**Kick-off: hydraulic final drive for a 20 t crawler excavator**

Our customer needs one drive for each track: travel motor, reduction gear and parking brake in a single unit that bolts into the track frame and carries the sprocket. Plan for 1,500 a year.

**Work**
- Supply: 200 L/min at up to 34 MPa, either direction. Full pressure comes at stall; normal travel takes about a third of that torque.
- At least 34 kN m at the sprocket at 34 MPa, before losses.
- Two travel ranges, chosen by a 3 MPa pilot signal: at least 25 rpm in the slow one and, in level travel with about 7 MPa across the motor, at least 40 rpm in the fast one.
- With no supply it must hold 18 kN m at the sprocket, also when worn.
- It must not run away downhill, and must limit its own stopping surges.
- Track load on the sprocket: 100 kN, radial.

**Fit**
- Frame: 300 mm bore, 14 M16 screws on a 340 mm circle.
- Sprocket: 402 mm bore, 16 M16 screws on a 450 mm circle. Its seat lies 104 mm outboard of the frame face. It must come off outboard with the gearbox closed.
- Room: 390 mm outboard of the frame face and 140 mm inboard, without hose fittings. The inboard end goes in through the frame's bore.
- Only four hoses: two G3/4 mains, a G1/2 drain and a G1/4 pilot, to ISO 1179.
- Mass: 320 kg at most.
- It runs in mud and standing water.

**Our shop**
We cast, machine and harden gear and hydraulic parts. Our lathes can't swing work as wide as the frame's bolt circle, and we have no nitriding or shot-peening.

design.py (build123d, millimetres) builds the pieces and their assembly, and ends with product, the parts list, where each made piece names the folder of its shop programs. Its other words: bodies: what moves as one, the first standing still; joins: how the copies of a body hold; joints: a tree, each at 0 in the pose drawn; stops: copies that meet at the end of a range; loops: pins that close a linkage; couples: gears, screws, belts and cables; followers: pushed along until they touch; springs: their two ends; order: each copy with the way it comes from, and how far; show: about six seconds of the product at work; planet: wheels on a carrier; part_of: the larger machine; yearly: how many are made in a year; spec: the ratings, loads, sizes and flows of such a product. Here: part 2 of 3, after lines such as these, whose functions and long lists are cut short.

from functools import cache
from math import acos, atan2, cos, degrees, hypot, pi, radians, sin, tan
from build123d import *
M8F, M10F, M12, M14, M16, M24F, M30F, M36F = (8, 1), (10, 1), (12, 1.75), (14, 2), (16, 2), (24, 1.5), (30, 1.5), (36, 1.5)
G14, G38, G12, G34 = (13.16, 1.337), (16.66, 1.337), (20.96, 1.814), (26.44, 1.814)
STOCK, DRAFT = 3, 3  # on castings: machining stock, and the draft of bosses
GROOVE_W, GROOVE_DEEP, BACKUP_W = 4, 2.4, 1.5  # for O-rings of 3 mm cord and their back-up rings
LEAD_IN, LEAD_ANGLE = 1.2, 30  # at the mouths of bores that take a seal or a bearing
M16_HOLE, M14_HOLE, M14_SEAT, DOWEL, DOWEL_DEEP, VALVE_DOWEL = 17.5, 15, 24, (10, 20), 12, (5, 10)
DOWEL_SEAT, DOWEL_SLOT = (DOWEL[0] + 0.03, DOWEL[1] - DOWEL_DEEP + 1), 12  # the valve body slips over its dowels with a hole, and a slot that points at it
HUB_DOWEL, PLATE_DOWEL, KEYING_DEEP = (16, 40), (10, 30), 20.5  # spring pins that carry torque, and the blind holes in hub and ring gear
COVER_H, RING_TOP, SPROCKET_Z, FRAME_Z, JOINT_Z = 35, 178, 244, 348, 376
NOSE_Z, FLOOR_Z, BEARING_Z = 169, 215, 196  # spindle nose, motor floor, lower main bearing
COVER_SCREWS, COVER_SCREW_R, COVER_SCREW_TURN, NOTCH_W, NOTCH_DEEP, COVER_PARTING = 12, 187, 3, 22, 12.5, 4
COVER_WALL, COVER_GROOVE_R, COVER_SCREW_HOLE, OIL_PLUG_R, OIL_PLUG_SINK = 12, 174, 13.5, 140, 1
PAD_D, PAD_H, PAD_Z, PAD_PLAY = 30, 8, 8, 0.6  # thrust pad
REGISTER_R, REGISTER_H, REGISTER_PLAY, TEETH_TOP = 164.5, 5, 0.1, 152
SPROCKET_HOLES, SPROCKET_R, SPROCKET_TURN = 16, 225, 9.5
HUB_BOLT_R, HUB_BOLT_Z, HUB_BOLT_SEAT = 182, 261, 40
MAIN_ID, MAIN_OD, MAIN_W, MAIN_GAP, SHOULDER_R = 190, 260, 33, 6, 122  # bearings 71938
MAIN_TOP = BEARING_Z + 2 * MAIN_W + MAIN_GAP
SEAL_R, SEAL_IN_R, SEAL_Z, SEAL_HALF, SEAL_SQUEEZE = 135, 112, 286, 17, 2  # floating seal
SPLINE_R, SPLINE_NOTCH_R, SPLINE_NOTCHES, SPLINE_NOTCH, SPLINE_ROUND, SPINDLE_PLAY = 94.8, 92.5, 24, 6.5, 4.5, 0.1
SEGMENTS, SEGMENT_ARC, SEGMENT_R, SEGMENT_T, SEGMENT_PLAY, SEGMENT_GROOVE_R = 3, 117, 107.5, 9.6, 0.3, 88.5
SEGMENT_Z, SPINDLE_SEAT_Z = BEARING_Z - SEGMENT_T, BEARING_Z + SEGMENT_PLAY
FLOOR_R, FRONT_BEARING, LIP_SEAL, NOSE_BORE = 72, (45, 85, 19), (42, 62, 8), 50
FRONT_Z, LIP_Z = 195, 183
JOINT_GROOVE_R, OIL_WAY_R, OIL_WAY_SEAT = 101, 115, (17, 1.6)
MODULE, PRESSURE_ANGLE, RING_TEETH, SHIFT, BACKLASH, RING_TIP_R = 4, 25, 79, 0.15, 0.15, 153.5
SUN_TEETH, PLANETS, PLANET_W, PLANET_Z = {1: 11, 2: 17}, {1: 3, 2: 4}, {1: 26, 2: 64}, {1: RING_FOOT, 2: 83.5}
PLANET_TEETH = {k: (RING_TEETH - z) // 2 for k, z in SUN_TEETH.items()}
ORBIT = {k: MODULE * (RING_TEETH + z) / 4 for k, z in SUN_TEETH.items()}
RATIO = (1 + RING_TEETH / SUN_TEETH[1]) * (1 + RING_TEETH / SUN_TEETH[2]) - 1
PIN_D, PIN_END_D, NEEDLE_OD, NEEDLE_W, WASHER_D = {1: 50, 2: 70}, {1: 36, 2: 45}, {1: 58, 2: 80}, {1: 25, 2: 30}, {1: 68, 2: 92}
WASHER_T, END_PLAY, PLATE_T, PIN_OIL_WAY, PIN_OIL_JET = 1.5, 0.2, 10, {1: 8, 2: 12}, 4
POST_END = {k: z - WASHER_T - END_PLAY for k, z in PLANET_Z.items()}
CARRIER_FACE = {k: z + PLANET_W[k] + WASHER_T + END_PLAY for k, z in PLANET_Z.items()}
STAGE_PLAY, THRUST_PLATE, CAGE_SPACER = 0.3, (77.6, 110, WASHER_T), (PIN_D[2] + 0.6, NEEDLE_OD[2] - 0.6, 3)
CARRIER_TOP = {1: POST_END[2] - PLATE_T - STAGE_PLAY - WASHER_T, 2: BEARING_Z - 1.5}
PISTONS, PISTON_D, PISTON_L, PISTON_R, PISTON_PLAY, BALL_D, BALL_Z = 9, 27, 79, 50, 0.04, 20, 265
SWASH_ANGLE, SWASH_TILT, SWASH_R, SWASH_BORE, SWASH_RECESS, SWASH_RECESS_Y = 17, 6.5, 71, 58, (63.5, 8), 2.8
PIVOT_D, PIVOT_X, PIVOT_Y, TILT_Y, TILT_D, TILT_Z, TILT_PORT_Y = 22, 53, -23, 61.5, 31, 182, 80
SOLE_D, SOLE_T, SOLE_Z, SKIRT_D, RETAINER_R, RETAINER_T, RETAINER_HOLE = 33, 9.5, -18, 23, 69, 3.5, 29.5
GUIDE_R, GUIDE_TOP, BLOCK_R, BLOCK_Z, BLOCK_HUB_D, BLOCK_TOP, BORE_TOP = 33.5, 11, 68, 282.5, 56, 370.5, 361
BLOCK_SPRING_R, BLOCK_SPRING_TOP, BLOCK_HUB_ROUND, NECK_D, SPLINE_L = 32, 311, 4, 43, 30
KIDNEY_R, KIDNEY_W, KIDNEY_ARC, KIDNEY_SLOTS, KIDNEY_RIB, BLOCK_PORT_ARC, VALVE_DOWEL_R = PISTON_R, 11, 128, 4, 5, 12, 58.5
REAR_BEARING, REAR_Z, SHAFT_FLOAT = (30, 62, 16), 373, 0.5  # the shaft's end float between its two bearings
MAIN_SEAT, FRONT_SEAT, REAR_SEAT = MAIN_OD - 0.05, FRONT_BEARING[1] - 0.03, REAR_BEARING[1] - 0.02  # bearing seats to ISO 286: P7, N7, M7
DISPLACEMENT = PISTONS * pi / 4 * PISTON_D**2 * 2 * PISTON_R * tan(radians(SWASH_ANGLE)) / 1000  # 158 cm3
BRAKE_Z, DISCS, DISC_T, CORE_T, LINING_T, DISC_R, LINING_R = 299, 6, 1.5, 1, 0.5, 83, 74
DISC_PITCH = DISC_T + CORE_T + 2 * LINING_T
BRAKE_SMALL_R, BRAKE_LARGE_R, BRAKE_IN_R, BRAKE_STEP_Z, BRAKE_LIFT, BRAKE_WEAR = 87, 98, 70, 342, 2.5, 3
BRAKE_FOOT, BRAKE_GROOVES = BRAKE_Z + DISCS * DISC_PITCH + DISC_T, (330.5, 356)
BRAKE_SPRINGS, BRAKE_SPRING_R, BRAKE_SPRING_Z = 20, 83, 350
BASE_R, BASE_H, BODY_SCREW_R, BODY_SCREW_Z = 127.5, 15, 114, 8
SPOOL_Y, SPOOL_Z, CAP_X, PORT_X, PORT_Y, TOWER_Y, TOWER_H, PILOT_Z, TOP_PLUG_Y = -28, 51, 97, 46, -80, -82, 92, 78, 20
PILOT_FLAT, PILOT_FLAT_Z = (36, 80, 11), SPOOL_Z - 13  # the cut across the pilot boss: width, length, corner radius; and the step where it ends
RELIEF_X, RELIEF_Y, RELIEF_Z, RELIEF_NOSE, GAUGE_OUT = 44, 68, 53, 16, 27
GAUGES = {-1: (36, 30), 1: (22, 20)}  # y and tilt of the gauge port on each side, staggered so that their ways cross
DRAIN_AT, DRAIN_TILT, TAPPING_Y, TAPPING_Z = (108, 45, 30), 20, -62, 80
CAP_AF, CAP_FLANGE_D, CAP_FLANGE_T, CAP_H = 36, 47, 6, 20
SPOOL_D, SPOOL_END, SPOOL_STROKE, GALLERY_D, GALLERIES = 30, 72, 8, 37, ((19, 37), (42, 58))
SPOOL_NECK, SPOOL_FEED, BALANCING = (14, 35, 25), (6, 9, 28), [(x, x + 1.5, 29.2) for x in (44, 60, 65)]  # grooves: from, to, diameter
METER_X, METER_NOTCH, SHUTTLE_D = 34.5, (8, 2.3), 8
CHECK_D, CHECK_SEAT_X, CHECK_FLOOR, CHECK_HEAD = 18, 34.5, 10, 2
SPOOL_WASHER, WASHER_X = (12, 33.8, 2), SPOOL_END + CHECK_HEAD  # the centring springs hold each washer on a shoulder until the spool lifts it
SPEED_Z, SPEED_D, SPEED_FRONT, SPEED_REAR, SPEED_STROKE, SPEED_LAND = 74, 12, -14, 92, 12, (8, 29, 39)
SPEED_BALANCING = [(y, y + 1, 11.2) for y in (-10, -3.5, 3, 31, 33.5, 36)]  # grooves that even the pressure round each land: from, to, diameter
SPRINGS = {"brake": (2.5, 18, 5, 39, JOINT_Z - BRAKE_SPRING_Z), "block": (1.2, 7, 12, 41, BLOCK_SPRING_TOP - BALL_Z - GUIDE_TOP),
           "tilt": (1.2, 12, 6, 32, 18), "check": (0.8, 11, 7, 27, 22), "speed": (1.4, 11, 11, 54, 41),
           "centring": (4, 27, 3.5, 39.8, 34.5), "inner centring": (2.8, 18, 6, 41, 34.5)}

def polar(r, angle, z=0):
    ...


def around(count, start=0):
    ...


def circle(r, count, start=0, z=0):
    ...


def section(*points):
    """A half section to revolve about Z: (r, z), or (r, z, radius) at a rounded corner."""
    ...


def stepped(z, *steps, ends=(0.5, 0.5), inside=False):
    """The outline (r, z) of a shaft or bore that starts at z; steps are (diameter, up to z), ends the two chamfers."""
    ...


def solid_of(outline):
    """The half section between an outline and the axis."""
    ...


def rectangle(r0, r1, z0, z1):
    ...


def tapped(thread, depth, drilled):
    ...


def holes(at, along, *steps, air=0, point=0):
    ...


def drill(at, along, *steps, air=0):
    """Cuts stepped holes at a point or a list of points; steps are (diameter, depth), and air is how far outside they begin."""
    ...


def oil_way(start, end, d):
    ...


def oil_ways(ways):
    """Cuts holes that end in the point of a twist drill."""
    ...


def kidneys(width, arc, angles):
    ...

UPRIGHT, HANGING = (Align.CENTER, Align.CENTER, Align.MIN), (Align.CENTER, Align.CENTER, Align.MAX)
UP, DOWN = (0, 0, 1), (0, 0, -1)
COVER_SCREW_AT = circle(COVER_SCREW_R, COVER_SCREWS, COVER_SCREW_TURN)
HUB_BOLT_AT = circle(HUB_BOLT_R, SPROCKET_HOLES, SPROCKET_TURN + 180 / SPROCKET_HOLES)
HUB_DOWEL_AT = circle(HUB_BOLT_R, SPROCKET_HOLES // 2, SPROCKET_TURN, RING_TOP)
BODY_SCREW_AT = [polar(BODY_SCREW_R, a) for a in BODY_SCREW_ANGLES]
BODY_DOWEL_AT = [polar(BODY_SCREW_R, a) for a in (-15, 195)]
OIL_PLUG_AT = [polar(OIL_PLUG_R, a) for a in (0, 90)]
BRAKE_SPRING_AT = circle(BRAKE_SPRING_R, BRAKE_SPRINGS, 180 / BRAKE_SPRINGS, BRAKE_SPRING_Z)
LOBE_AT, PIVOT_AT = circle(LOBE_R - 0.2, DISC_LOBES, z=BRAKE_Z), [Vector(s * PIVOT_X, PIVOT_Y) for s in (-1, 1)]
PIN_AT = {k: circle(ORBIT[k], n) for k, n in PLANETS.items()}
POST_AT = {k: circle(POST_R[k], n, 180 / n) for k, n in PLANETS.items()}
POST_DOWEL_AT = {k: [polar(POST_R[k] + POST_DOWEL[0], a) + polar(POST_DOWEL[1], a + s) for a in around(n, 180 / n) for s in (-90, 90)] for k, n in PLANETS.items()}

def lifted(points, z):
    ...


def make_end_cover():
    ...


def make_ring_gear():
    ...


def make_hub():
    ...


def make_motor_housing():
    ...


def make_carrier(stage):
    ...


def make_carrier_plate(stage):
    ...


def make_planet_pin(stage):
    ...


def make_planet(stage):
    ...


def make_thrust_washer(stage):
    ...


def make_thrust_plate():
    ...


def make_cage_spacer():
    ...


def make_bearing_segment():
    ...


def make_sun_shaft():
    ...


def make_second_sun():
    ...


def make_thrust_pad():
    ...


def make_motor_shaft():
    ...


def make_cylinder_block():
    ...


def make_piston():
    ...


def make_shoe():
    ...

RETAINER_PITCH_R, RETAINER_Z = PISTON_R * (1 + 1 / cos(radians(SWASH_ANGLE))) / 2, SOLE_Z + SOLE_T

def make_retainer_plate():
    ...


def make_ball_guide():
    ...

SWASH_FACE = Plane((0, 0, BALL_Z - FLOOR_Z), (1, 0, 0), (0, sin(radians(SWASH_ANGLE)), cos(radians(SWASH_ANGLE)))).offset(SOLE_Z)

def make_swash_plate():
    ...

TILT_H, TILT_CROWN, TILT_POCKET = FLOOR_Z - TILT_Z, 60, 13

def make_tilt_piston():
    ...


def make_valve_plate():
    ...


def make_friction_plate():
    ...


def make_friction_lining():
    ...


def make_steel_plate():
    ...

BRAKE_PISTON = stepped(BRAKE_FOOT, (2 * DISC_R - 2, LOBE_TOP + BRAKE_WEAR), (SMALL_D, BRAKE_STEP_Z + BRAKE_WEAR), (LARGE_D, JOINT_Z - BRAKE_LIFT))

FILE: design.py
BRAKE_BORE = stepped(BRAKE_FOOT, (2 * BRAKE_IN_R, JOINT_Z - BRAKE_LIFT), ends=(0, 3), inside=True)  # the chamfer keeps drains and vent open
# An orifice in the bleed lets the brake grip after the motor has stopped; the oil presses it on the floor of its seat
BLEED_AT, BLEED_SEAT, BLEED_WAY, BLEED_JET, BLEED_L = Vector(0, BRAKE_SMALL_R, BRAKE_STEP_Z), (4, 7), (2.5, BRAKE_SMALL_R - BRAKE_IN_R + 1), 0.6, 6

def make_brake_piston():
    with BuildPart() as part:
        revolve(section(*BRAKE_PISTON, *BRAKE_BORE[::-1]), Axis.Z)
        for r, z in zip((BRAKE_SMALL_R, BRAKE_LARGE_R), BRAKE_GROOVES):
            revolve(rectangle(r - GROOVE_DEEP, r, z, z + GROOVE_W + BACKUP_W), Axis.Z, mode=Mode.SUBTRACT)
        drill(BRAKE_SPRING_AT, UP, (SPRINGS["brake"][1] + 1, JOINT_Z - BRAKE_SPRING_Z))
        drill(BLEED_AT, (0, -1, 0), BLEED_SEAT, BLEED_WAY)
    return part.part


# ---------------------------------------------------------------- valve block

def boss(at, heading, radius, length, flat=0, tilt=0, edge=3, lean=DRAFT):
    """A round-topped boss that runs down to the base; `at` is the middle of its end face, which looks along heading."""
    t, drop, past = radians(lean), at[2] + 40, 0 if tilt else 10
    side = (flat + radius * cos(t), radius * sin(t))
    with BuildPart() as part:
        with BuildSketch(Plane.YZ.rotated((0, -tilt, 0)).offset(past)):
            with BuildLine():
                Polyline((0, -drop), (side[0] + (drop + side[1]) * tan(t), -drop), side)
                RadiusArc(side, (flat, radius), -radius)
                if flat:
                    Line((flat, radius), (0, radius))
                mirror(about=Plane.YZ)
            make_face()
        extrude(amount=-length - past)
        split(bisect_by=Plane.YZ.rotated((0, -DRAFT, 0)).offset(radius * sin(radians(tilt))), keep=Keep.BOTTOM)
        split(bisect_by=Plane.XY.offset(5 - at[2]))
        if edge:
            fillet(part.faces().sort_by(Axis.X)[-1].edges().sort_by(Axis.Z)[1:], edge)
    return Pos(at) * Rot(0, 0, heading) * part.part


def stud(x, y, radius, foot, top):
    """An upright round boss."""
    cone = Solid.make_cone(radius + (top - foot) * tan(radians(5)), radius, top - foot, Plane((x, y, foot)))
    return cone.fillet(1.5, cone.edges().sort_by(Axis.Z)[-1:])


def pair(shape):
    return [shape, shape.mirror(Plane.YZ)]


def outward(tilt, side=1):
    return Vector(side * cos(radians(tilt)), 0, sin(radians(tilt)))


def gauge_at(side, out=GAUGE_OUT):
    y, tilt = GAUGES[side]
    return Vector(side * RELIEF_X, y, RELIEF_Z) + outward(tilt, side) * out


def pier(width, depth, y, corner, foot):
    """An upright block with a flat top."""
    with BuildSketch(Plane((0, y, TOWER_H))) as top:
        RectangleRounded(width, depth, corner)
    return extrude(top.sketch, foot - TOWER_H, taper=-DRAFT)


@cache
def body_casting():
    features = [  # each with the radius that blends it in
        (pair(boss((CAP_X + STOCK, SPOOL_Y, SPOOL_Z), 0, 28, CAP_X + STOCK)), 0),  # spool barrel
        ([boss((0, RELIEF_Y + 3, 50.5), 90, 27, RELIEF_Y + 3 - SPOOL_Y, flat=40, edge=4)], 5),  # relief valve block
        ([pier(50, 38, -46, 6, 5)], 5),  # tower
        ([boss((0, s * (BASE_R + 16), 28), s * 90, 6, 85, flat=9, edge=0, lean=10) for s in (-1, 1)], 4),  # lugs over the oil ways
        ([boss((0, SPEED_REAR + 2, SPEED_Z), 90, 13, 74)], 3),  # speed valve barrel
        (pair(boss(tuple(Vector(DRAIN_AT) + outward(DRAIN_TILT) * 2), 0, 14.5, 60, tilt=DRAIN_TILT, edge=0)), 5),  # drain ports
        (pair(boss((PORT_X, PORT_Y - 2, SPOOL_Z), -90, 20, 50)), 3),  # main ports
        ([boss((0, TOWER_Y - 2, PILOT_Z), -90, 13, 30, edge=1.5)], 3),  # pilot ports
        ([stud(0, TOP_PLUG_Y, 15, 60, TOWER_H + 2)], 3),
        ([pier(18, 55, -8, 3, 60)], 3),
        (pair(stud(PORT_X + 1, TAPPING_Y, 11.5, 55, TAPPING_Z)), 2),
        (pair(stud(70, SPOOL_Y, 9, 65, TAPPING_Z + 1)), 2),
        ([Solid.make_cone(BASE_R + 12, BASE_R + 11.5, BASE_H + STOCK, Plane.XY.offset(-STOCK))], 3),  # base
        *(([boss(tuple(gauge_at(s, GAUGE_OUT + 2) - (0, flat, 0)), 90 - 90 * s, 13.5, 28, flat, GAUGES[s][1], edge=0)], 4) for s, flat in ((-1, 0), (1, 10)))]  # gauge ports
    with BuildPart() as part:
        for shapes, radius in features:
            add(shapes)
            if radius:
                fillet(part.edges(Select.NEW).filter_by(lambda e: e.center().Z > 6 and abs(e.center().Z - TOWER_H) > 0.01), radius)
        add(Solid.make_cone(BASE_R + STOCK, BASE_R + 1, 110, Plane.XY.offset(-STOCK)), mode=Mode.INTERSECT)
    return part.part


def both_sides(at, along, *rest):
    return [(Vector(s * at[0], at[1], at[2]), Vector(s * along[0], along[1], along[2]), *rest) for s in (-1, 1)]

# Ports to ISO 1179: middle of the seat, way in, seat diameter (0: no spot face), thread, its depth (the stud and two pitches), drilled depth, further (diameter, depth);
PORTS = {"main": both_sides((PORT_X, PORT_Y, SPOOL_Z), (0, 1, 0), 42, G34, 20, 23, []),
         "pilot": [(Vector(0, TOWER_Y, PILOT_Z), Vector(0, 1, 0), 0, G14, 15, 18, [])],
         "brake": [(Vector(0, TOWER_Y, SPOOL_Z), Vector(0, 1, 0), 0, G14, 15, 29, [])],
         "top": [(Vector(0, TOP_PLUG_Y, TOWER_H - 1), Vector(DOWN), 19, M8F, 10, TOWER_H - 1 - SPOOL_Z, [])],
         "tapping": [(Vector(PORT_X + 1, TAPPING_Y, TAPPING_Z), Vector(DOWN), 0, M8F, 10, 22, [])],
         "gauge": [(gauge_at(s), -outward(tilt, s), 23, G14, 15, 20, []) for s, (_, tilt) in GAUGES.items()],
         "drain": both_sides(DRAIN_AT, tuple(-outward(DRAIN_TILT)), 34, G12, 18, 21, []),
         "cap": both_sides((CAP_X, SPOOL_Y, SPOOL_Z), (-1, 0, 0), 49, M36F, 16.5, CAP_X - WASHER_X, [(42.6, 2)]),
         "relief": both_sides((RELIEF_X, RELIEF_Y, RELIEF_Z), (0, -1, 0), 38, M30F, 19, 22, [(24, 53), (RELIEF_NOSE, 71)]),
         "speed": [(Vector(0, SPEED_REAR, SPEED_Z), Vector(0, -1, 0), 23, G38, 15, 18, [(SPEED_D, SPEED_REAR - SPEED_FRONT)])]}
MAIN_WAYS = both_sides((sum(GALLERIES[1]) / 2, PORT_Y, SPOOL_Z), (0, 1, 0), (15, SPOOL_Y - PORT_Y))  # from each main port to its gallery
NOSE_MOUTHS = [at + along * further[0][1] for at, along, *_, further in PORTS["relief"]]  # where the cartridges' seals enter their bores
# Oil ways from the joint face, from and to: spool to kidney, kidney to the nose of its relief valve, case drain, brake, tilt piston, vent
KIDNEY_WAYS = [oil_way((s * x, y, 0), (s * x, y, z), d) for x, y, z, d in ((28, -41.5, 46, 14), (48.5, 0.5, RELIEF_Z, 10)) for s in (-1, 1)]
DRAIN_WAYS = both_sides((55, DRAIN_AT[1], 0), UP, (12, 14))
SLANTED_WAYS = [oil_way((0, -OIL_WAY_R, 0), (0, -56, 48), 6), oil_way((0, OIL_WAY_R, 0), (0, 37.5, SPEED_Z - 2), 8), oil_way((36, 62, 0), (1, 62, SPEED_Z - 2), 6)]
# Oil ways from the floors of ports: diameter, and the depth that each reaches. Those of the gauge ports cross over:
# each leads the outlet of a relief valve to the kidney of the other side
PORT_WAYS = [oil_way(at + along * drilled, at + along * end, d) for name, d, ends in (
    ("pilot", 8, [SPEED_FRONT - TOWER_Y + 1]), ("brake", 8, [TOP_PLUG_Y - TOWER_Y]), ("drain", 10, [56, 56]), ("gauge", 10, [114, 120]))
    for (at, along, *_, drilled, _), end in zip(PORTS[name], ends)]
KIDNEY_DEEP, KIDNEY_CORE_DEEP, VALVE_DOWEL_DEEP, REAR_DEEP = 10, 28, 7, REAR_Z + SHAFT_FLOAT + REAR_BEARING[2] - JOINT_Z
# Spot faces on which the drills start: behind the cored galleries, and square to the slanted ways
KIDNEY_SPOTS, SLANTED_SPOTS = ([(at, along, (d + 0.5, deep)) for at, along, (d, _) in ways] for ways, deep in ((KIDNEY_WAYS, KIDNEY_CORE_DEEP + 1.5), (SLANTED_WAYS, 5)))


def body_core():
    """The cored hollow behind the rear bearing, and the galleries behind the kidneys."""
    with BuildPart() as part:
        revolve(solid_of([(26, -STOCK), (25, 20, 6)]), Axis.Z)
        extrude(Pos(0, 0, -STOCK) * kidneys(KIDNEY_W - STOCK, KIDNEY_ARC, (0, 180)), STOCK + KIDNEY_CORE_DEEP, UP)
        fillet(part.edges(Select.LAST).group_by(Axis.Z)[-1], 2.5)
    return part.part


def dowel_slot():
    with BuildSketch() as sketch:
        with Locations(BODY_DOWEL_AT[1]):
            SlotOverall(DOWEL_SLOT, DOWEL_SEAT[0])
    return sketch.sketch


def pilot_flat():
    """The milled seat of the pilot and brake ports. It clears a G1/4 stud to ISO 1179 (21.9 across corners) and a bonded seal (20.6)."""
    with BuildSketch(Plane.XZ.offset(-TOWER_Y)) as sketch:
        with Locations((0, PILOT_FLAT_Z)):
            RectangleRounded(*PILOT_FLAT, align=(Align.CENTER, Align.MIN))
    return sketch.sketch


def make_valve_body():
    with BuildPart() as part:
        add(body_casting())
        add(body_core(), mode=Mode.SUBTRACT)
        Cylinder(BASE_R, 2 * TOWER_H, align=UPRIGHT, mode=Mode.INTERSECT)
        extrude(pilot_flat(), 8, mode=Mode.SUBTRACT)
        ports = [port for ports in PORTS.values() for port in ports]
        add([tool for at, along, seat, *_ in ports if seat for tool in holes(at, -along, (seat, 8))], mode=Mode.SUBTRACT)
        add([tool for at, along, _, thread, depth, drilled, further in ports for tool in holes(at, along, *tapped(thread, depth, drilled), *further)], mode=Mode.SUBTRACT)
        add([tool for way in MAIN_WAYS for tool in holes(*way)], mode=Mode.SUBTRACT)
        add([tool for spot in KIDNEY_SPOTS + SLANTED_SPOTS for tool in holes(*spot, air=6)], mode=Mode.SUBTRACT)
        add([Solid.make_cone(RELIEF_NOSE / 2 + LEAD_IN, RELIEF_NOSE / 2, LEAD_IN / tan(radians(LEAD_ANGLE)), Plane(at, z_dir=(0, -1, 0))) for at in NOSE_MOUTHS], mode=Mode.SUBTRACT)
        drill((-CAP_X, SPOOL_Y, SPOOL_Z), (1, 0, 0), (SPOOL_D, 2 * CAP_X))
        for x0, x1 in GALLERIES:
            drill([(x0, SPOOL_Y, SPOOL_Z), (-x1, SPOOL_Y, SPOOL_Z)], (1, 0, 0), (GALLERY_D, x1 - x0))
        oil_ways(KIDNEY_WAYS + DRAIN_WAYS + SLANTED_WAYS + PORT_WAYS)
        extrude(kidneys(KIDNEY_W, KIDNEY_ARC, (0, 180)), KIDNEY_DEEP, UP, mode=Mode.SUBTRACT)
        drill((0, 0, 0), UP, (REAR_SEAT, REAR_DEEP))
        drill((0, VALVE_DOWEL_R, 0), UP, (VALVE_DOWEL[0], VALVE_DOWEL_DEEP))
        drill(BODY_DOWEL_AT[0], UP, DOWEL_SEAT)
        extrude(dowel_slot(), DOWEL_SEAT[1], UP, mode=Mode.SUBTRACT)
        drill(lifted(BODY_SCREW_AT, BODY_SCREW_Z), UP, (M14_SEAT, 14))
        drill(lifted(BODY_SCREW_AT, BODY_SCREW_Z), DOWN, (M14_HOLE, BODY_SCREW_Z))
    return part.part


CENTRING_X = WASHER_X + SPOOL_WASHER[2]
CAP_NOSE, CAP_BORE, CAP_ROUND = CENTRING_X + SPOOL_STROKE - CAP_X, (28, CENTRING_X + SPRINGS["centring"][4] - CAP_X), 0.5
SPOOL_CAP = stepped(CAP_NOSE, (M36F[0], -3), (33.6, 0), (CAP_FLANGE_D, CAP_FLANGE_T), (CAP_AF / cos(pi / 6), CAP_H), ends=(1, 2))


def make_spool_cap():
    with BuildPart() as part:
        revolve(solid_of(SPOOL_CAP), Axis.Z)
        with BuildSketch(Plane.XY.offset(CAP_FLANGE_T)):
            Circle(CAP_FLANGE_D / 2)
            RegularPolygon(CAP_AF / 2, 6, major_radius=False, mode=Mode.SUBTRACT)
        extrude(amount=CAP_H, mode=Mode.SUBTRACT)
        drill((0, 0, CAP_BORE[1]), DOWN, (CAP_BORE[0], CAP_X))
        fillet(part.edges(Select.LAST).sort_by(Axis.Z)[-1], CAP_ROUND)
    return part.part


# ---------------------------------------------------------------- valves

SPOOL_HALF, SPOOL_THREAD = stepped(0, (SPOOL_D - 0.03, SPOOL_END), ends=(0, 0.5)), (14.5, 30)
SPOOL_HOLES = ((30, 9, 4), (52, 8, 6))  # out of the check valve, and into it: place, diameter, how many
SPOOL_WAYS = [*(oil_way(polar(SPOOL_D / 2, a, z), (0, 0, z), d) for z, d, count in SPOOL_HOLES for a in around(count, 180 / count)),
              oil_way((0, SPOOL_D / 2, 7.8), (0, 2.5, 1.5), 2)]  # from the feed groove to the shuttle's outlet
METER_AT = circle(SPOOL_D / 2, 2, z=METER_X)


def make_spool():
    with BuildPart() as part:
        revolve(solid_of(SPOOL_HALF), Axis.Z)
        for z0, z1, d in (SPOOL_FEED, SPOOL_NECK, *BALANCING):
            revolve(rectangle(d / 2, SPOOL_D, z0, z1), Axis.Z, mode=Mode.SUBTRACT)
        for at in METER_AT:
            drill(at, (-at.X, 0, 0), METER_NOTCH)
        drill((0, 0, SPOOL_END), DOWN, *tapped(M24F, *SPOOL_THREAD), (CHECK_D, SPOOL_END - CHECK_FLOOR), (SHUTTLE_D, SPOOL_END))
        oil_ways(SPOOL_WAYS)
        mirror(about=Plane.XY)
    return part.part


CHECK_SEAT = stepped(CHECK_SEAT_X, (CHECK_D - 0.03, SPOOL_END - 11), (M24F[0], SPOOL_END - 3), (21.6, SPOOL_END), (SPOOL_D - 0.5, SPOOL_END + CHECK_HEAD))
SEAT_BORES, SEAT_SOCKET, ORIFICE_D = ((14, 26), (4, 29.5)), (8, 6), 1
SEAT_HOLES = [(polar(CHECK_D / 2, a, z), -polar(1, a), (9, CHECK_D)) for a, z in ((0, 46.5), (90, 55.5))]  # staggered, to leave 60 mm2 of wall


def make_check_seat():
    top = SPOOL_END + CHECK_HEAD
    with BuildPart() as part:
        revolve(solid_of(CHECK_SEAT), Axis.Z)
        drill((0, 0, CHECK_SEAT_X), UP, *SEAT_BORES, (ORIFICE_D, top))
        oil_ways(SEAT_HOLES)
        drill((0, 0, top), DOWN, (SEAT_SOCKET[0], SEAT_SOCKET[1] + 2))
        with BuildSketch(Plane.XY.offset(top)):
            RegularPolygon(SEAT_SOCKET[0] / 2 + 0.05, 6, major_radius=False)
        extrude(amount=-SEAT_SOCKET[1], mode=Mode.SUBTRACT)
    return part.part


def make_spool_washer():
    return make_ring(*SPOOL_WASHER)


CHECK_LIFT, POPPET_POCKET, POPPET_D = 5, 12, SEAT_BORES[0][0] + 2
POPPET = [*stepped(CHECK_FLOOR + CHECK_LIFT, (CHECK_D - 0.04, 28), (POPPET_D, CHECK_SEAT_X - 1), ends=(0.5, 0)), (POPPET_D / 2 - 2.5, CHECK_SEAT_X + 1.5)]
POPPET_VENT = oil_way((POPPET_D / 2, 0, 30), (0, 0, 30), 2.5)  # lets the motor's pressure behind the poppet


def make_check_poppet():
    with BuildPart() as part:
        revolve(solid_of(POPPET), Axis.Z)
        drill((0, 0, CHECK_FLOOR + SPRINGS["check"][4]), DOWN, (POPPET_POCKET, CHECK_SEAT_X))
        oil_ways([POPPET_VENT])
    return part.part


SPEED_SPOOL = stepped(SPEED_FRONT, (SPEED_D - 0.03, SPEED_LAND[0]), (8, SPEED_LAND[1]), (SPEED_D - 0.03, SPEED_LAND[2]), (7.5, SPEED_REAR - 12 - SPEED_STROKE))


def make_speed_spool():
    with BuildPart() as part:
        revolve(solid_of(SPEED_SPOOL), Axis.Z)
        for z0, z1, d in SPEED_BALANCING:
            revolve(rectangle(d / 2, SPEED_D, z0, z1), Axis.Z, mode=Mode.SUBTRACT)
    return part.part


# ---------------------------------------------------------------- springs and bought parts

@cache
def make_ring(bore, outside, width):
    with BuildPart() as part:
        revolve(rectangle(bore / 2, outside / 2, 0, width), Axis.Z)
    return part.part


def make_spring(name):
    wire, outside, _, _, fitted = SPRINGS[name]
    return make_ring(outside - 2 * wire, outside, fitted)


def make_bearing(bore, outside, width, parting, race=0):
    """Inner ring, and outer ring with its rolling elements, which run in the inner ring's race."""
    with BuildPart() as inner:
        add(make_ring(bore, parting, width))
        if race:
            revolve(rectangle(parting / 2 - race, parting, width / 4, 3 * width / 4), Axis.Z, mode=Mode.SUBTRACT)
    with BuildPart() as outer:
        add(make_ring(parting + 0.1, outside, width))
        if race:
            revolve(rectangle(parting / 2 - race + 0.03, parting / 2 + 1, width / 4 + 0.03, 3 * width / 4 - 0.03), Axis.Z)
    return inner.part, outer.part


@cache
def make_o_ring(bore, cord):
    with BuildPart() as part:
        Torus((bore + cord) / 2, cord / 2)
    return part.part


def make_backup_ring(bore_r):
    return make_ring(2 * (bore_r - GROOVE_DEEP), 2 * bore_r, BACKUP_W)


def socket(top, across, depth):
    extrude(Pos(0, 0, top) * Face(Wire.make_polygon([polar(across / 2 / cos(pi / 6), a) for a in around(6)])), depth, DOWN, mode=Mode.SUBTRACT)


@cache
def make_cap_screw(d, length, key):
    with BuildPart() as part:
        revolve(solid_of(stepped(-length, (d, 0), (1.5 * d, d), ends=(0.6, 0.09 * d))), Axis.Z)
        socket(d, key, 0.55 * d)
    return part.part


def make_sunk_screw():
    with BuildPart() as part:
        revolve(solid_of([(4.8, -35), (6, -33.8), (6, -7.44), (13.44, 0)]), Axis.Z)
        socket(0, 8, 5.2)
    return part.part


def make_hex_bolt():
    with BuildPart() as part:
        revolve(solid_of([(7.4, -110), (8, -109.4), (8, 0), (12, 0), (14, 1.6), (14, 8.4), (12, 10)]), Axis.Z)
        with BuildSketch():
            RegularPolygon(12, 6, major_radius=False)
        extrude(amount=110, both=True, mode=Mode.INTERSECT)
    return part.part


@cache
def make_dowel(d, length):
    with BuildPart() as part:
        revolve(solid_of(stepped(0, (d, length), ends=(d / 10, d / 10))), Axis.Z)
    return part.part


def make_spring_pin(d, length):
    return make_ring(0.6 * d, d, length)


def make_shuttle():
    with BuildPart() as part:
        revolve(solid_of(stepped(0.2 - CHECK_FLOOR, (SHUTTLE_D + 0.02, -3.5), (SHUTTLE_D - 1.5, 3.5), (SHUTTLE_D + 0.02, CHECK_FLOOR - 0.2))), Axis.Z)
    return part.part


def make_bleed_orifice():
    with BuildPart() as part:
        revolve(solid_of(stepped(-BLEED_SEAT[1], (BLEED_SEAT[0] + 0.03, BLEED_L - BLEED_SEAT[1]))), Axis.Z)
        Hole(BLEED_JET / 2)
    return part.part


def make_ball():
    with BuildPart() as part:
        Sphere(PIVOT_D / 2)
    return part.part


# Plugs: thread, its length, head diameter and height, key
PLUGS = {"main": (G34, 16, 32, 8, 12), "small": (G14, 12, 19, 5, 6), "speed": (G38, 12, 22, 5, 8), "drain": (G12, 14, 26, 5, 10),
         "top": (M8F, 8, 15, 3, 5), "tapping": (M8F, 8, 0, 0, 4), "nose": (M10F, 8, 0, 0, 5), "oil": (G12, 10, 0, 0, 10)}


@cache
def make_plug(name):
    thread, length, head_d, head_h, key = PLUGS[name]
    with BuildPart() as part:
        revolve(solid_of(stepped(-length, (thread[0], 0), *[(head_d, head_h)] * (head_h > 0), ends=(0.5, head_h / 8 or 0.5))), Axis.Z)
        socket(head_h, key, 0.7 * key)
        if name == "main":
            with BuildSketch(Plane.XY.offset(2)):
                with PolarLocations(head_d / 2, 48):
                    RegularPolygon(0.6, 4)
            extrude(amount=head_h, mode=Mode.SUBTRACT)
    return part.part


def make_relief_valve():
    with BuildPart() as part:
        revolve(solid_of(stepped(-62, (RELIEF_NOSE - 0.05, -52), (18, -16), (M30F[0], 0), (36, 14), ends=(1, 2.5))), Axis.Z)
        socket(14, 14, 9)
    return part.part


def make_seal_ring():
    with BuildPart() as part:
        revolve(section((116, 0), (132, 0), (132, 4), (121, 4), (121, 13), (116, 13)), Axis.Z)
    return part.part


def make_seal_rubber():
    with BuildPart() as part:
        revolve(section((121, 4), (126, 4), (SEAL_R, 13), (SEAL_R, SEAL_HALF + SEAL_SQUEEZE), (130.5, SEAL_HALF + SEAL_SQUEEZE), (121, 10)), Axis.Z)
    return part.part


# ---------------------------------------------------------------- where the pieces stand

def level(z):
    return Pos(0, 0, z)


def facing(at, way):
    """A piece whose +z points along `way`."""
    return Plane(Vector(at), z_dir=way).location


def in_ports(*names):
    return [level(JOINT_Z) * facing(at, -along) for name in names for at, along, *_ in PORTS[name]]


def planet_turn(stage, angle):
    sun = ROTOR_TURN if stage == 1 else 0
    return angle + 180 - (180 + SUN_TEETH[stage] * (sun - angle)) / PLANET_TEETH[stage]


ROTOR_TURN = 180 / SUN_TEETH[1]
ROTOR, FLIP, SLOPE = Rot(0, 0, ROTOR_TURN), Rot(180, 0, 0), Rot(-SWASH_ANGLE, 0, 0)
BALL_AT = [p + Vector(0, 0, BALL_Z - p.Y * tan(radians(SWASH_ANGLE))) for p in (polar(PISTON_R, a) for a in around(PISTONS, ROTOR_TURN))]
SPOOL_AT, SPEED_AT = Vector(0, SPOOL_Y, JOINT_Z + SPOOL_Z), Vector(0, 0, JOINT_Z + SPEED_Z)
SPOOL_ENDS = [facing(SPOOL_AT, (s, 0, 0)) for s in (-1, 1)]
SEGMENT_TURNS = around(SEGMENTS, 180 / SPLINE_NOTCHES)
CORE_Z = [BRAKE_Z + k * DISC_PITCH + DISC_T + LINING_T for k in range(DISCS)]
BLOCK_SPRING_AT = [polar(BLOCK_SPRING_R, a, BALL_Z + GUIDE_TOP) for a in around(PISTONS, ROTOR_TURN + 180 / PISTONS)]

if __name__ == "__main__":
    main_in, main_out = make_bearing(MAIN_ID, MAIN_OD, MAIN_W, 228, 8)
    front_in, front_out = make_bearing(*FRONT_BEARING, 59, 2.5)
    rear_in, rear_out = make_bearing(*REAR_BEARING, 37.5)
    piston, shoe, segment, ball, hex_bolt, sunk_screw = make_piston(), make_shoe(), make_bearing_segment(), make_ball(), make_hex_bolt(), make_sunk_screw()
    planet, pin = {k: make_planet(k) for k in PLANETS}, {k: make_planet_pin(k) for k in PLANETS}
    friction_plate, steel_plate, seal_ring, seal_rubber = make_friction_plate(), make_steel_plate(), make_seal_ring(), make_seal_rubber()
    cap, seat, poppet, relief = make_spool_cap(), make_check_seat(), make_check_poppet(), make_relief_valve()
    assembly = Compound(children=[
        Location() * make_motor_housing(),  # Motor housing-1
        Location() * make_hub(),  # Hub-1
        Location() * make_ring_gear(),  # Ring gear-1
        Location() * make_end_cover(),  # End cover-1
        level(JOINT_Z) * make_valve_body(),  # Valve body-1
        *[Pos(at) * Rot(0, 0, 23 * k) * hex_bolt for k, at in enumerate(lifted(HUB_BOLT_AT, HUB_BOLT_Z))],  # Hub bolt

        *[Pos(at) * FLIP * make_cap_screw(12, 35, 10) for at in lifted(COVER_SCREW_AT, NOTCH_DEEP)],  # Cover screw
        *[Pos(at) * make_cap_screw(14, 40, 12) for at in lifted(BODY_SCREW_AT, JOINT_Z + BODY_SCREW_Z)],  # Body screw
        *[Pos(at) * make_dowel(*DOWEL) for at in lifted(BODY_DOWEL_AT, JOINT_Z - DOWEL_DEEP)],  # Body dowel
        *[Pos(at) * make_spring_pin(*HUB_DOWEL) for at in lifted(HUB_DOWEL_AT, RING_TOP - HUB_DOWEL[1] / 2)],  # Hub dowel
        *[Pos(at) * FLIP * make_plug("oil") for at in lifted(OIL_PLUG_AT, OIL_PLUG_SINK)],  # Oil plug
        level(PAD_Z) * make_thrust_pad(),  # Thrust pad-1
        level(COVER_H - GROOVE_DEEP / 2) * make_o_ring(2 * COVER_GROOVE_R + 1, 3),  # Cover O-ring-1
        level(RING_TOP + GROOVE_DEEP / 2) * make_o_ring(2 * REGISTER_R + 1, 3),  # Hub O-ring-1
        level(JOINT_Z - GROOVE_DEEP / 2) * make_o_ring(2 * JOINT_GROOVE_R + 1, 3),  # Joint O-ring-1
        *[Pos(0, y, JOINT_Z - 0.8) * make_o_ring(13, 2) for y in (-OIL_WAY_R, OIL_WAY_R)],  # Oil way O-ring
        *[level(z) * main_in for z in (BEARING_Z, MAIN_TOP - MAIN_W)],  # Main bearing inner ring
        *[level(z) * main_out for z in (BEARING_Z, MAIN_TOP - MAIN_W)],  # Main bearing outer ring
        *[level(SEAL_Z) * side * seal_ring for side in (Location(), FLIP)],  # Floating seal ring
        *[level(SEAL_Z) * side * seal_rubber for side in (Location(), FLIP)],  # Floating seal rubber
        *[level(SEGMENT_Z) * Rot(0, 0, a) * segment for a in SEGMENT_TURNS],  # Bearing segment
        Location() * make_carrier(1),  # First carrier-1
        Location() * make_carrier(2),  # Second carrier-1
        level(POST_END[1] - PLATE_T) * make_carrier_plate(1),  # First carrier plate-1
        level(POST_END[2] - PLATE_T) * make_carrier_plate(2),  # Second carrier plate-1
        level(CARRIER_TOP[1]) * make_thrust_plate(),  # Thrust plate-1
        *[Rot(0, 0, a) * Pos(ORBIT[1], 0, POST_END[1]) * pin[1] for a in around(PLANETS[1])],  # First planet pin
        *[Rot(0, 0, a) * Pos(ORBIT[2], 0, POST_END[2]) * pin[2] for a in around(PLANETS[2])],  # Second planet pin
        *[Pos(polar(ORBIT[1], a, PLANET_Z[1])) * Rot(0, 0, planet_turn(1, a)) * planet[1] for a in around(PLANETS[1])],  # First planet
        *[Pos(polar(ORBIT[2], a, PLANET_Z[2])) * Rot(0, 0, planet_turn(2, a)) * planet[2] for a in around(PLANETS[2])],  # Second planet
        *[Pos(at) * make_ring(PIN_D[1], NEEDLE_OD[1], NEEDLE_W[1]) for at in lifted(PIN_AT[1], PLANET_Z[1] + 0.5)],  # Needle cage
        *[Pos(at) * make_ring(PIN_D[2], NEEDLE_OD[2], NEEDLE_W[2]) for z in (0.2, PLANET_W[2] - NEEDLE_W[2] - 0.2) for at in lifted(PIN_AT[2], PLANET_Z[2] + z)],  # Large needle cage
        *[Pos(at) * make_cage_spacer() for at in lifted(PIN_AT[2], PLANET_Z[2] + (PLANET_W[2] - CAGE_SPACER[2]) / 2)],  # Cage spacer
        *[Pos(at) * make_thrust_washer(1) for z in (POST_END[1], CARRIER_FACE[1] - WASHER_T) for at in lifted(PIN_AT[1], z)],  # Thrust washer
        *[Pos(at) * make_thrust_washer(2) for z in (POST_END[2], CARRIER_FACE[2] - WASHER_T) for at in lifted(PIN_AT[2], z)],  # Large thrust washer
        *[Pos(at) * FLIP * sunk_screw for k in PLANETS for at in lifted(POST_AT[k], POST_END[k] - PLATE_T + 0.06)],  # Plate screw
        *[Pos(at) * make_spring_pin(*PLATE_DOWEL) for k in PLANETS for at in lifted(POST_DOWEL_AT[k], POST_END[k] - PLATE_T + 0.5)],  # Plate dowel
        ROTOR * make_sun_shaft(),  # Sun shaft-1
        Location() * make_second_sun(),  # Second sun-1
        ROTOR * make_motor_shaft(),  # Motor shaft-1
        level(LIP_Z) * make_ring(*LIP_SEAL),  # Shaft seal-1
        level(FRONT_Z) * front_in,  # Front bearing inner ring-1
        level(FRONT_Z) * front_out,  # Front bearing outer ring-1
        level(REAR_Z) * rear_in,  # Rear bearing inner ring-1
        level(REAR_Z + SHAFT_FLOAT) * rear_out,  # Rear bearing outer ring-1
        ROTOR * make_cylinder_block(),  # Cylinder block-1
        *[Pos(at) * piston for at in BALL_AT],  # Piston
        *[Pos(at) * SLOPE * shoe for at in BALL_AT],  # Shoe
        level(BALL_Z) * SLOPE * ROTOR * make_retainer_plate(),  # Retainer plate-1
        level(BALL_Z) * make_ball_guide(),  # Ball guide-1
        *[Pos(at) * make_spring("block") for at in BLOCK_SPRING_AT],  # Block spring
        level(FLOOR_Z) * make_swash_plate(),  # Swash plate-1
        *[Pos(at) * ball for at in lifted(PIVOT_AT, FLOOR_Z)],  # Pivot ball
        Pos(0, TILT_Y, FLOOR_Z) * make_tilt_piston(),  # Tilt piston-1
        Pos(0, TILT_Y, TILT_Z) * make_spring("tilt"),  # Tilt spring-1
        Pos(0, TILT_PORT_Y, NOSE_Z + 1) * FLIP * make_plug("nose"),  # Nose plug-1
        level(BLOCK_TOP) * make_valve_plate(),  # Valve plate-1
        Pos(0, VALVE_DOWEL_R, JOINT_Z + VALVE_DOWEL_DEEP - VALVE_DOWEL[1]) * make_dowel(*VALVE_DOWEL),  # Valve plate dowel-1
        *[level(BRAKE_Z + k * DISC_PITCH) * steel_plate for k in range(DISCS + 1)],  # Steel plate
        *[level(z) * ROTOR * friction_plate for z in CORE_Z],  # Friction plate
        *[level(z + side) * make_friction_lining() for z in CORE_Z for side in (-LINING_T, CORE_T)],  # Friction lining
        Location() * make_brake_piston(),  # Brake piston-1
        facing(BLEED_AT, (0, 1, 0)) * make_bleed_orifice(),  # Bleed orifice-1
        level(BRAKE_GROOVES[0]) * make_backup_ring(BRAKE_SMALL_R),  # Small back-up ring-1
        level(BRAKE_GROOVES[0] + BACKUP_W + GROOVE_W / 2) * make_o_ring(2 * BRAKE_SMALL_R - 5, 3),  # Small brake O-ring-1
        level(BRAKE_GROOVES[1] + GROOVE_W / 2) * make_o_ring(2 * BRAKE_LARGE_R - 5, 3),  # Large brake O-ring-1
        level(BRAKE_GROOVES[1] + GROOVE_W) * make_backup_ring(BRAKE_LARGE_R),  # Large back-up ring-1
        *[Pos(at) * make_spring("brake") for at in BRAKE_SPRING_AT],  # Brake spring
        SPOOL_ENDS[1] * make_spool(),  # Counterbalance spool-1
        SPOOL_ENDS[1] * make_shuttle(),  # Shuttle valve-1
        *[end * seat for end in SPOOL_ENDS],  # Check seat
        *[end * poppet for end in SPOOL_ENDS],  # Check poppet
        *[end * level(CHECK_FLOOR) * make_spring("check") for end in SPOOL_ENDS],  # Check spring
        *[end * level(WASHER_X) * make_spool_washer() for end in SPOOL_ENDS],  # Spool washer
        *[end * level(CENTRING_X) * make_spring("centring") for end in SPOOL_ENDS],  # Centring spring
        *[end * level(CENTRING_X) * make_spring("inner centring") for end in SPOOL_ENDS],  # Inner centring spring
        *[end * level(CAP_X) * Rot(0, 0, 20) * cap for end in SPOOL_ENDS],  # Spool cap
        *[end * level(CAP_X - 1) * make_o_ring(37, 2.5) for end in SPOOL_ENDS],  # Cap O-ring
        facing(SPEED_AT, (0, 1, 0)) * make_speed_spool(),  # Speed spool-1
        facing(SPEED_AT, (0, 1, 0)) * level(SPEED_LAND[2]) * make_spring("speed"),  # Speed spring-1
        *[place * relief for place in in_ports("relief")],  # Relief valve
        *[place * make_plug("main") for place in in_ports("main")],  # Main port plug
        *[place * make_plug("small") for place in in_ports("pilot", "brake", "gauge")],  # Small plug
        *[place * make_plug("drain") for place in in_ports("drain")],  # Drain plug
        *[place * make_plug("speed") for place in in_ports("speed")],  # Speed valve plug
        *[place * make_plug("top") for place in in_ports("top")],  # Top plug
        *[place * make_plug("tapping") for place in in_ports("tapping")],  # Tapping plug
    ])


def copies(name, first=1, last=None):
    """Name-1 up to Name-first, or Name-first up to Name-last."""
    return [f"{name}-{k}" for k in (range(first, last + 1) if last else range(1, first + 1))]


def made(name, material, finish="steel", **more):
    return {name: {"folder": name.lower().replace(" ", "_"), "material": material, "finish": finish, **more}}


def thread(size, z0, z1, male=True, at=(0, 0)):
    return {"male": male, "d": size[0], "pitch": size[1], "from": [*at, z0], "to": [*at, z1]}


def plug(name, sold_as, finish="black paint"):
    return {"bought": sold_as, "material": "steel", "finish": finish, "threads": [thread(PLUGS[name][0], 0, -PLUGS[name][1])]}


def o_ring(bore, cord=3):
    return {"bought": f"ORING {bore:g}x{cord:g}", "material": "rubber NBR"}


def backup_ring(bore_r):
    return {"bought": f"back-up ring {2 * bore_r - 5} x {2 * bore_r} x {BACKUP_W}, polyurethane", "material": "TPU", "finish": "#c8a020 plastic"}


def spring_pin(d, length):
    return {"bought": f"spring pin ISO 8752 {d} x {length}", "material": "spring steel", "finish": "blackened steel"}


def needle_cage(stage):
    return {"bought": f"needle roller and cage assembly K{PIN_D[stage]}x{NEEDLE_OD[stage]}x{NEEDLE_W[stage]}", "material": "bearing steel 100Cr6", "finish": "steel"}


def joint(name, kind, on, at, axis=UP, **more):
    return {"name": name, "type": kind, "on": on, "moves": name, "at": list(at), "axis": list(axis), **more}


def put(names, way=UP, travel=400, **more):
    return {"put": [names] if isinstance(names, str) else names, "from": list(way), "travel": travel, **more}


def build_stage(name, k, washers, cages, first):
    """A carrier is built up on the bench; `cages` are the rows on its pins, and `first` is the number of its first plate screw."""
    n = PLANETS[k]
    return {"group": f"{name} stage", "steps": [put(f"{name} carrier-1"), *[put(names, DOWN) for names in (
        copies(f"{name} planet pin", n), copies(washers, n + 1, 2 * n), *cages, copies(f"{name} planet", n),
        copies(washers, n), f"{name} carrier plate-1", copies("Plate dowel", 2 * first - 1, 2 * (first + n - 1)), copies("Plate screw", first, first + n - 1))]]}


IRON, CASE, ALLOY, BRONZE, PAINT = "ductile iron", "case-hardening steel 16MnCr5", "alloy steel 42CrMo4", "phosphor bronze", "black paint"
LEFT, RIGHT, FRONT, REAR, CENTRE, NORMAL = (-1, 0, 0), (1, 0, 0), (0, -1, 0), (0, 1, 0), (0, 0, BALL_Z), tuple(SWASH_FACE.z_dir)
NINE, N1, N2 = range(1, PISTONS + 1), PLANETS[1], PLANETS[2]
LEADING_SHOE = 5
FIRST_PINS = copies("First planet pin", N1) + copies("Plate dowel", 2 * N1)
SECOND_PINS = copies("Second planet pin", N2) + copies("Plate dowel", 2 * N1 + 1, 2 * (N1 + N2))
HOLE_AT = [(level(BALL_Z) * SLOPE * Pos(at)).position for at in circle(RETAINER_PITCH_R, PISTONS, ROTOR_TURN, RETAINER_Z + RETAINER_T / 2)]
TILT_STROKE = round((TILT_Y - PIVOT_Y) * tan(radians(SWASH_TILT)) + TILT_CROWN * (1 - 1 / cos(radians(SWASH_TILT))), 1)
CARRIER_RATIO = SUN_TEETH[1] / (SUN_TEETH[1] + RING_TEETH) * (1 + 1 / RATIO) - 1 / RATIO
BAR, TORQUE = 340, round(DISPLACEMENT * 340 / (20 * pi))  # rated pressure, and N m at the motor shaft
IN_PORT, IN_KIDNEY = [at + along * 20 + (0, 0, JOINT_Z) for at, along, *_ in PORTS["main"]], circle(KIDNEY_R, 2, 180, JOINT_Z + KIDNEY_DEEP / 2)
MAIN_BEARING = {"bought": "angular contact ball bearing 71938, 190 x 260 x 33", "material": "bearing steel 100Cr6", "finish": "steel"}
ROLLER_BEARING = {"bought": "cylindrical roller bearing NJ209, 45 x 85 x 19", "material": "bearing steel 100Cr6", "finish": "steel"}
TAIL_BEARING = {**ROLLER_BEARING, "bought": "cylindrical roller bearing NJ206, 30 x 62 x 16"}
FLOATING_SEAL = "floating face seal, square-bore type, 232 x 270 x 34"


def ports_way(name):
    return [tuple(-along) for _, along, *_ in PORTS[name]]


product = {
    "name": "Excavator final drive", "yearly": 1500, "part_of": "crawler excavator",
    "pieces": {
        **made("Motor housing", IRON, PAINT), **made("Hub", IRON, PAINT), **made("Ring gear", ALLOY, PAINT), **made("End cover", IRON, PAINT),
        **made("Valve body", IRON, PAINT, threads=[{"male": False, "d": t[0], "pitch": t[1], "from": list(at), "to": list(at + along * deep)} for at, along, _, t, deep, *_ in PORTS["cap"]]),
        **made("First carrier", ALLOY), **made("Second carrier", ALLOY), **made("Bearing segment", "steel C45"),
        **made("First carrier plate", "steel C45"), **made("Second carrier plate", "steel C45"), **made("Cage spacer", "steel C45"),
        **made("First planet", CASE), **made("Second planet", CASE), **made("First planet pin", CASE), **made("Second planet pin", CASE),
        **made("Sun shaft", CASE), **made("Second sun", CASE), **made("Thrust pad", "bearing steel 100Cr6"),
        **made("Thrust washer", BRONZE, "bronze"), **made("Large thrust washer", BRONZE, "bronze"), **made("Thrust plate", BRONZE, "bronze"),
        **made("Cylinder block", ALLOY),
        **made("Motor shaft", CASE), **made("Piston", CASE), **made("Shoe", BRONZE, "bronze", set=True),
        **made("Retainer plate", ALLOY), **made("Ball guide", CASE), **made("Swash plate", CASE), **made("Tilt piston", "bearing steel 100Cr6"),
        **made("Valve plate", CASE), **made("Friction plate", "steel C45"),
        **made("Friction lining", "card", "#6b5232 plastic"),  # resin-bonded friction paper, without its pressed-in oil grooves
        **made("Steel plate", "steel C45"), **made("Brake piston", IRON, "cast iron"),
        **made("Counterbalance spool", CASE, threads=[thread(M24F, s * SPOOL_END, s * (SPOOL_END - SPOOL_THREAD[0]), False) for s in (-1, 1)]),
        **made("Check seat", ALLOY, threads=[thread(M24F, SPOOL_END - 3, SPOOL_END - 11)]), **made("Check poppet", CASE), **made("Speed spool", CASE),
        **made("Spool washer", "steel C45"), **made("Spool cap", ALLOY, PAINT, threads=[thread(M36F, -3, CAP_NOSE)]),

        **{k: v for name in SPRINGS for k, v in made(f"{name.capitalize()} spring", "spring steel").items()},
        # Screws are of class 10.9 or 12.9; they and the check seats are set with thread-locking compound, which is not listed as a join
        "Hub bolt": {"bought": "ISO4017 M16x110", "finish": PAINT}, "Cover screw": {"bought": "ISO4762 M12x35", "finish": PAINT},
        "Body screw": {"bought": "ISO4762 M14x40", "finish": PAINT}, "Plate screw": {"bought": "ISO10642 M12x35"},
        "Body dowel": {"bought": "ISO2338 10x20"}, "Valve plate dowel": {"bought": "ISO2338 5x10"}, "Pivot ball": {"bought": f"BALL {PIVOT_D}"},
        "Hub dowel": spring_pin(*HUB_DOWEL), "Plate dowel": spring_pin(*PLATE_DOWEL),
        "Main bearing inner ring": MAIN_BEARING, "Main bearing outer ring": MAIN_BEARING,
        "Front bearing inner ring": ROLLER_BEARING, "Front bearing outer ring": ROLLER_BEARING,
        "Rear bearing inner ring": TAIL_BEARING, "Rear bearing outer ring": TAIL_BEARING,
        "Needle cage": needle_cage(1), "Large needle cage": needle_cage(2),
        "Shuttle valve": {"bought": "press-in shuttle valve 8 x 20, inlets at its ends, 35 MPa", "material": "stainless steel 304", "finish": "steel"},
        "Bleed orifice": {"bought": f"press-in orifice {BLEED_SEAT[0]} x {BLEED_L}, bore {BLEED_JET}, 35 MPa", "material": "stainless steel 304", "finish": "steel"},
        "Floating seal ring": {"bought": FLOATING_SEAL, "material": "cast iron", "finish": "cast iron"},
        "Floating seal rubber": {"bought": FLOATING_SEAL, "material": "rubber NBR", "finish": "black rubber"},
        "Shaft seal": {"bought": "pressure lip seal 42 x 62 x 8, FKM", "material": "rubber FKM", "finish": "black rubber"},
        "Cover O-ring": o_ring(2 * COVER_GROOVE_R + 1), "Hub O-ring": o_ring(2 * REGISTER_R + 1), "Joint O-ring": o_ring(2 * JOINT_GROOVE_R + 1),
        "Small brake O-ring": o_ring(2 * BRAKE_SMALL_R - 5), "Large brake O-ring": o_ring(2 * BRAKE_LARGE_R - 5),
        "Small back-up ring": backup_ring(BRAKE_SMALL_R), "Large back-up ring": backup_ring(BRAKE_LARGE_R),
        "Oil way O-ring": o_ring(13, 2), "Cap O-ring": o_ring(37, 2.5),
        "Relief valve": {"bought": "relief cartridge M30x1.5, nose in, side out, 34 MPa, with its seals", "material": "steel", "finish": PAINT, "threads": [thread(M30F, 0, -16)]},
        "Main port plug": plug("main", "knurled socket plug G3/4 with seal"), "Small plug": plug("small", "socket plug G1/4 with seal"),
        "Drain plug": plug("drain", "socket plug G1/2 with seal"), "Oil plug": plug("oil", "taper plug DIN 906 R1/2"),
        "Speed valve plug": plug("speed", "socket plug G3/8 with seal"), "Top plug": plug("top", "socket plug M8x1 with seal"),
        "Tapping plug": plug("tapping", "taper plug DIN 906 M8x1"), "Nose plug": plug("nose", "taper plug DIN 906 M10x1", "steel")},
    # The brake plates slide on their lobes, the suns, the carriers and the block float on their teeth, and the needle cages, thrust washers and pistons
    # also turn by themselves; each is listed with what carries it
    "bodies": {
        "frame": ["Motor housing-1"],
        "motor": ["Motor shaft-1", "Sun shaft-1", "Cylinder block-1", "Front bearing inner ring-1", "Rear bearing inner ring-1", *copies("Friction plate", DISCS),
                  *copies("Friction lining", 2 * DISCS), *copies("Block spring", PISTONS)],
        "guide": ["Ball guide-1"], "retainer": ["Retainer plate-1"], "swash": ["Swash plate-1"], "tilt piston": ["Tilt piston-1"],
        **{f"piston {k}": [f"Piston-{k}"] for k in NINE}, **{f"shoe {k}": [f"Shoe-{k}"] for k in NINE},
        "carrier": ["First carrier-1", "First carrier plate-1", "Second sun-1", *copies("First planet pin", N1), *copies("Thrust washer", 2 * N1), *copies("Plate screw", N1),
                    *copies("Plate dowel", 2 * N1), "Thrust plate-1"],
        **{f"first planet {k}": [f"First planet-{k}", f"Needle cage-{k}"] for k in range(1, N1 + 1)},
        **{f"second planet {k}": [f"Second planet-{k}", f"Large needle cage-{k}", f"Large needle cage-{N2 + k}", f"Cage spacer-{k}"] for k in range(1, N2 + 1)},
        "drum": ["Hub-1", "Ring gear-1", "End cover-1", "Thrust pad-1", "Cover O-ring-1", "Hub O-ring-1", "Floating seal ring-2", "Floating seal rubber-2",
                 *copies("Hub bolt", SPROCKET_HOLES), *copies("Hub dowel", len(HUB_DOWEL_AT)), *copies("Cover screw", COVER_SCREWS), *copies("Oil plug", 2), *copies("Main bearing outer ring", 2)],
        "brake": ["Brake piston-1", "Bleed orifice-1", "Small brake O-ring-1", "Large brake O-ring-1", "Small back-up ring-1", "Large back-up ring-1"],
        "spool": ["Counterbalance spool-1", "Shuttle valve-1", *copies("Check seat", 2), *copies("Check spring", 2),
                  *copies("Centring spring", 2), *copies("Inner centring spring", 2)],  # each rides with the spool on its working stroke only
        "check 1": ["Check poppet-1"], "check 2": ["Check poppet-2"],
        "washer 1": ["Spool washer-1"], "washer 2": ["Spool washer-2"], "speed spool": ["Speed spool-1"]},
    "joins": [["Thrust pad-1", "End cover-1", "press"], ["Shaft seal-1", "Motor housing-1", "press"], ["Valve plate dowel-1", "Valve body-1", "press"],
              *[[c, "Motor housing-1", "press"] for c in copies("Body dowel", 2)], ["Shuttle valve-1", "Counterbalance spool-1", "press"], ["Bleed orifice-1", "Brake piston-1", "press"],
              *[[c, f"Friction plate-{k // 2 + 1}", "glue"] for k, c in enumerate(copies("Friction lining", 2 * DISCS))],
              *[[c, "First carrier-1", "press"] for c in FIRST_PINS], *[[c, "Second carrier-1", "press"] for c in SECOND_PINS],
              *[[c, "Hub-1", "press"] for c in copies("Main bearing outer ring", 2) + copies("Hub dowel", len(HUB_DOWEL_AT))],
              ["Front bearing inner ring-1", "Motor shaft-1", "press"], ["Front bearing outer ring-1", "Motor housing-1", "press"],
              ["Rear bearing inner ring-1", "Motor shaft-1", "press"], ["Rear bearing outer ring-1", "Valve body-1", "press"]],
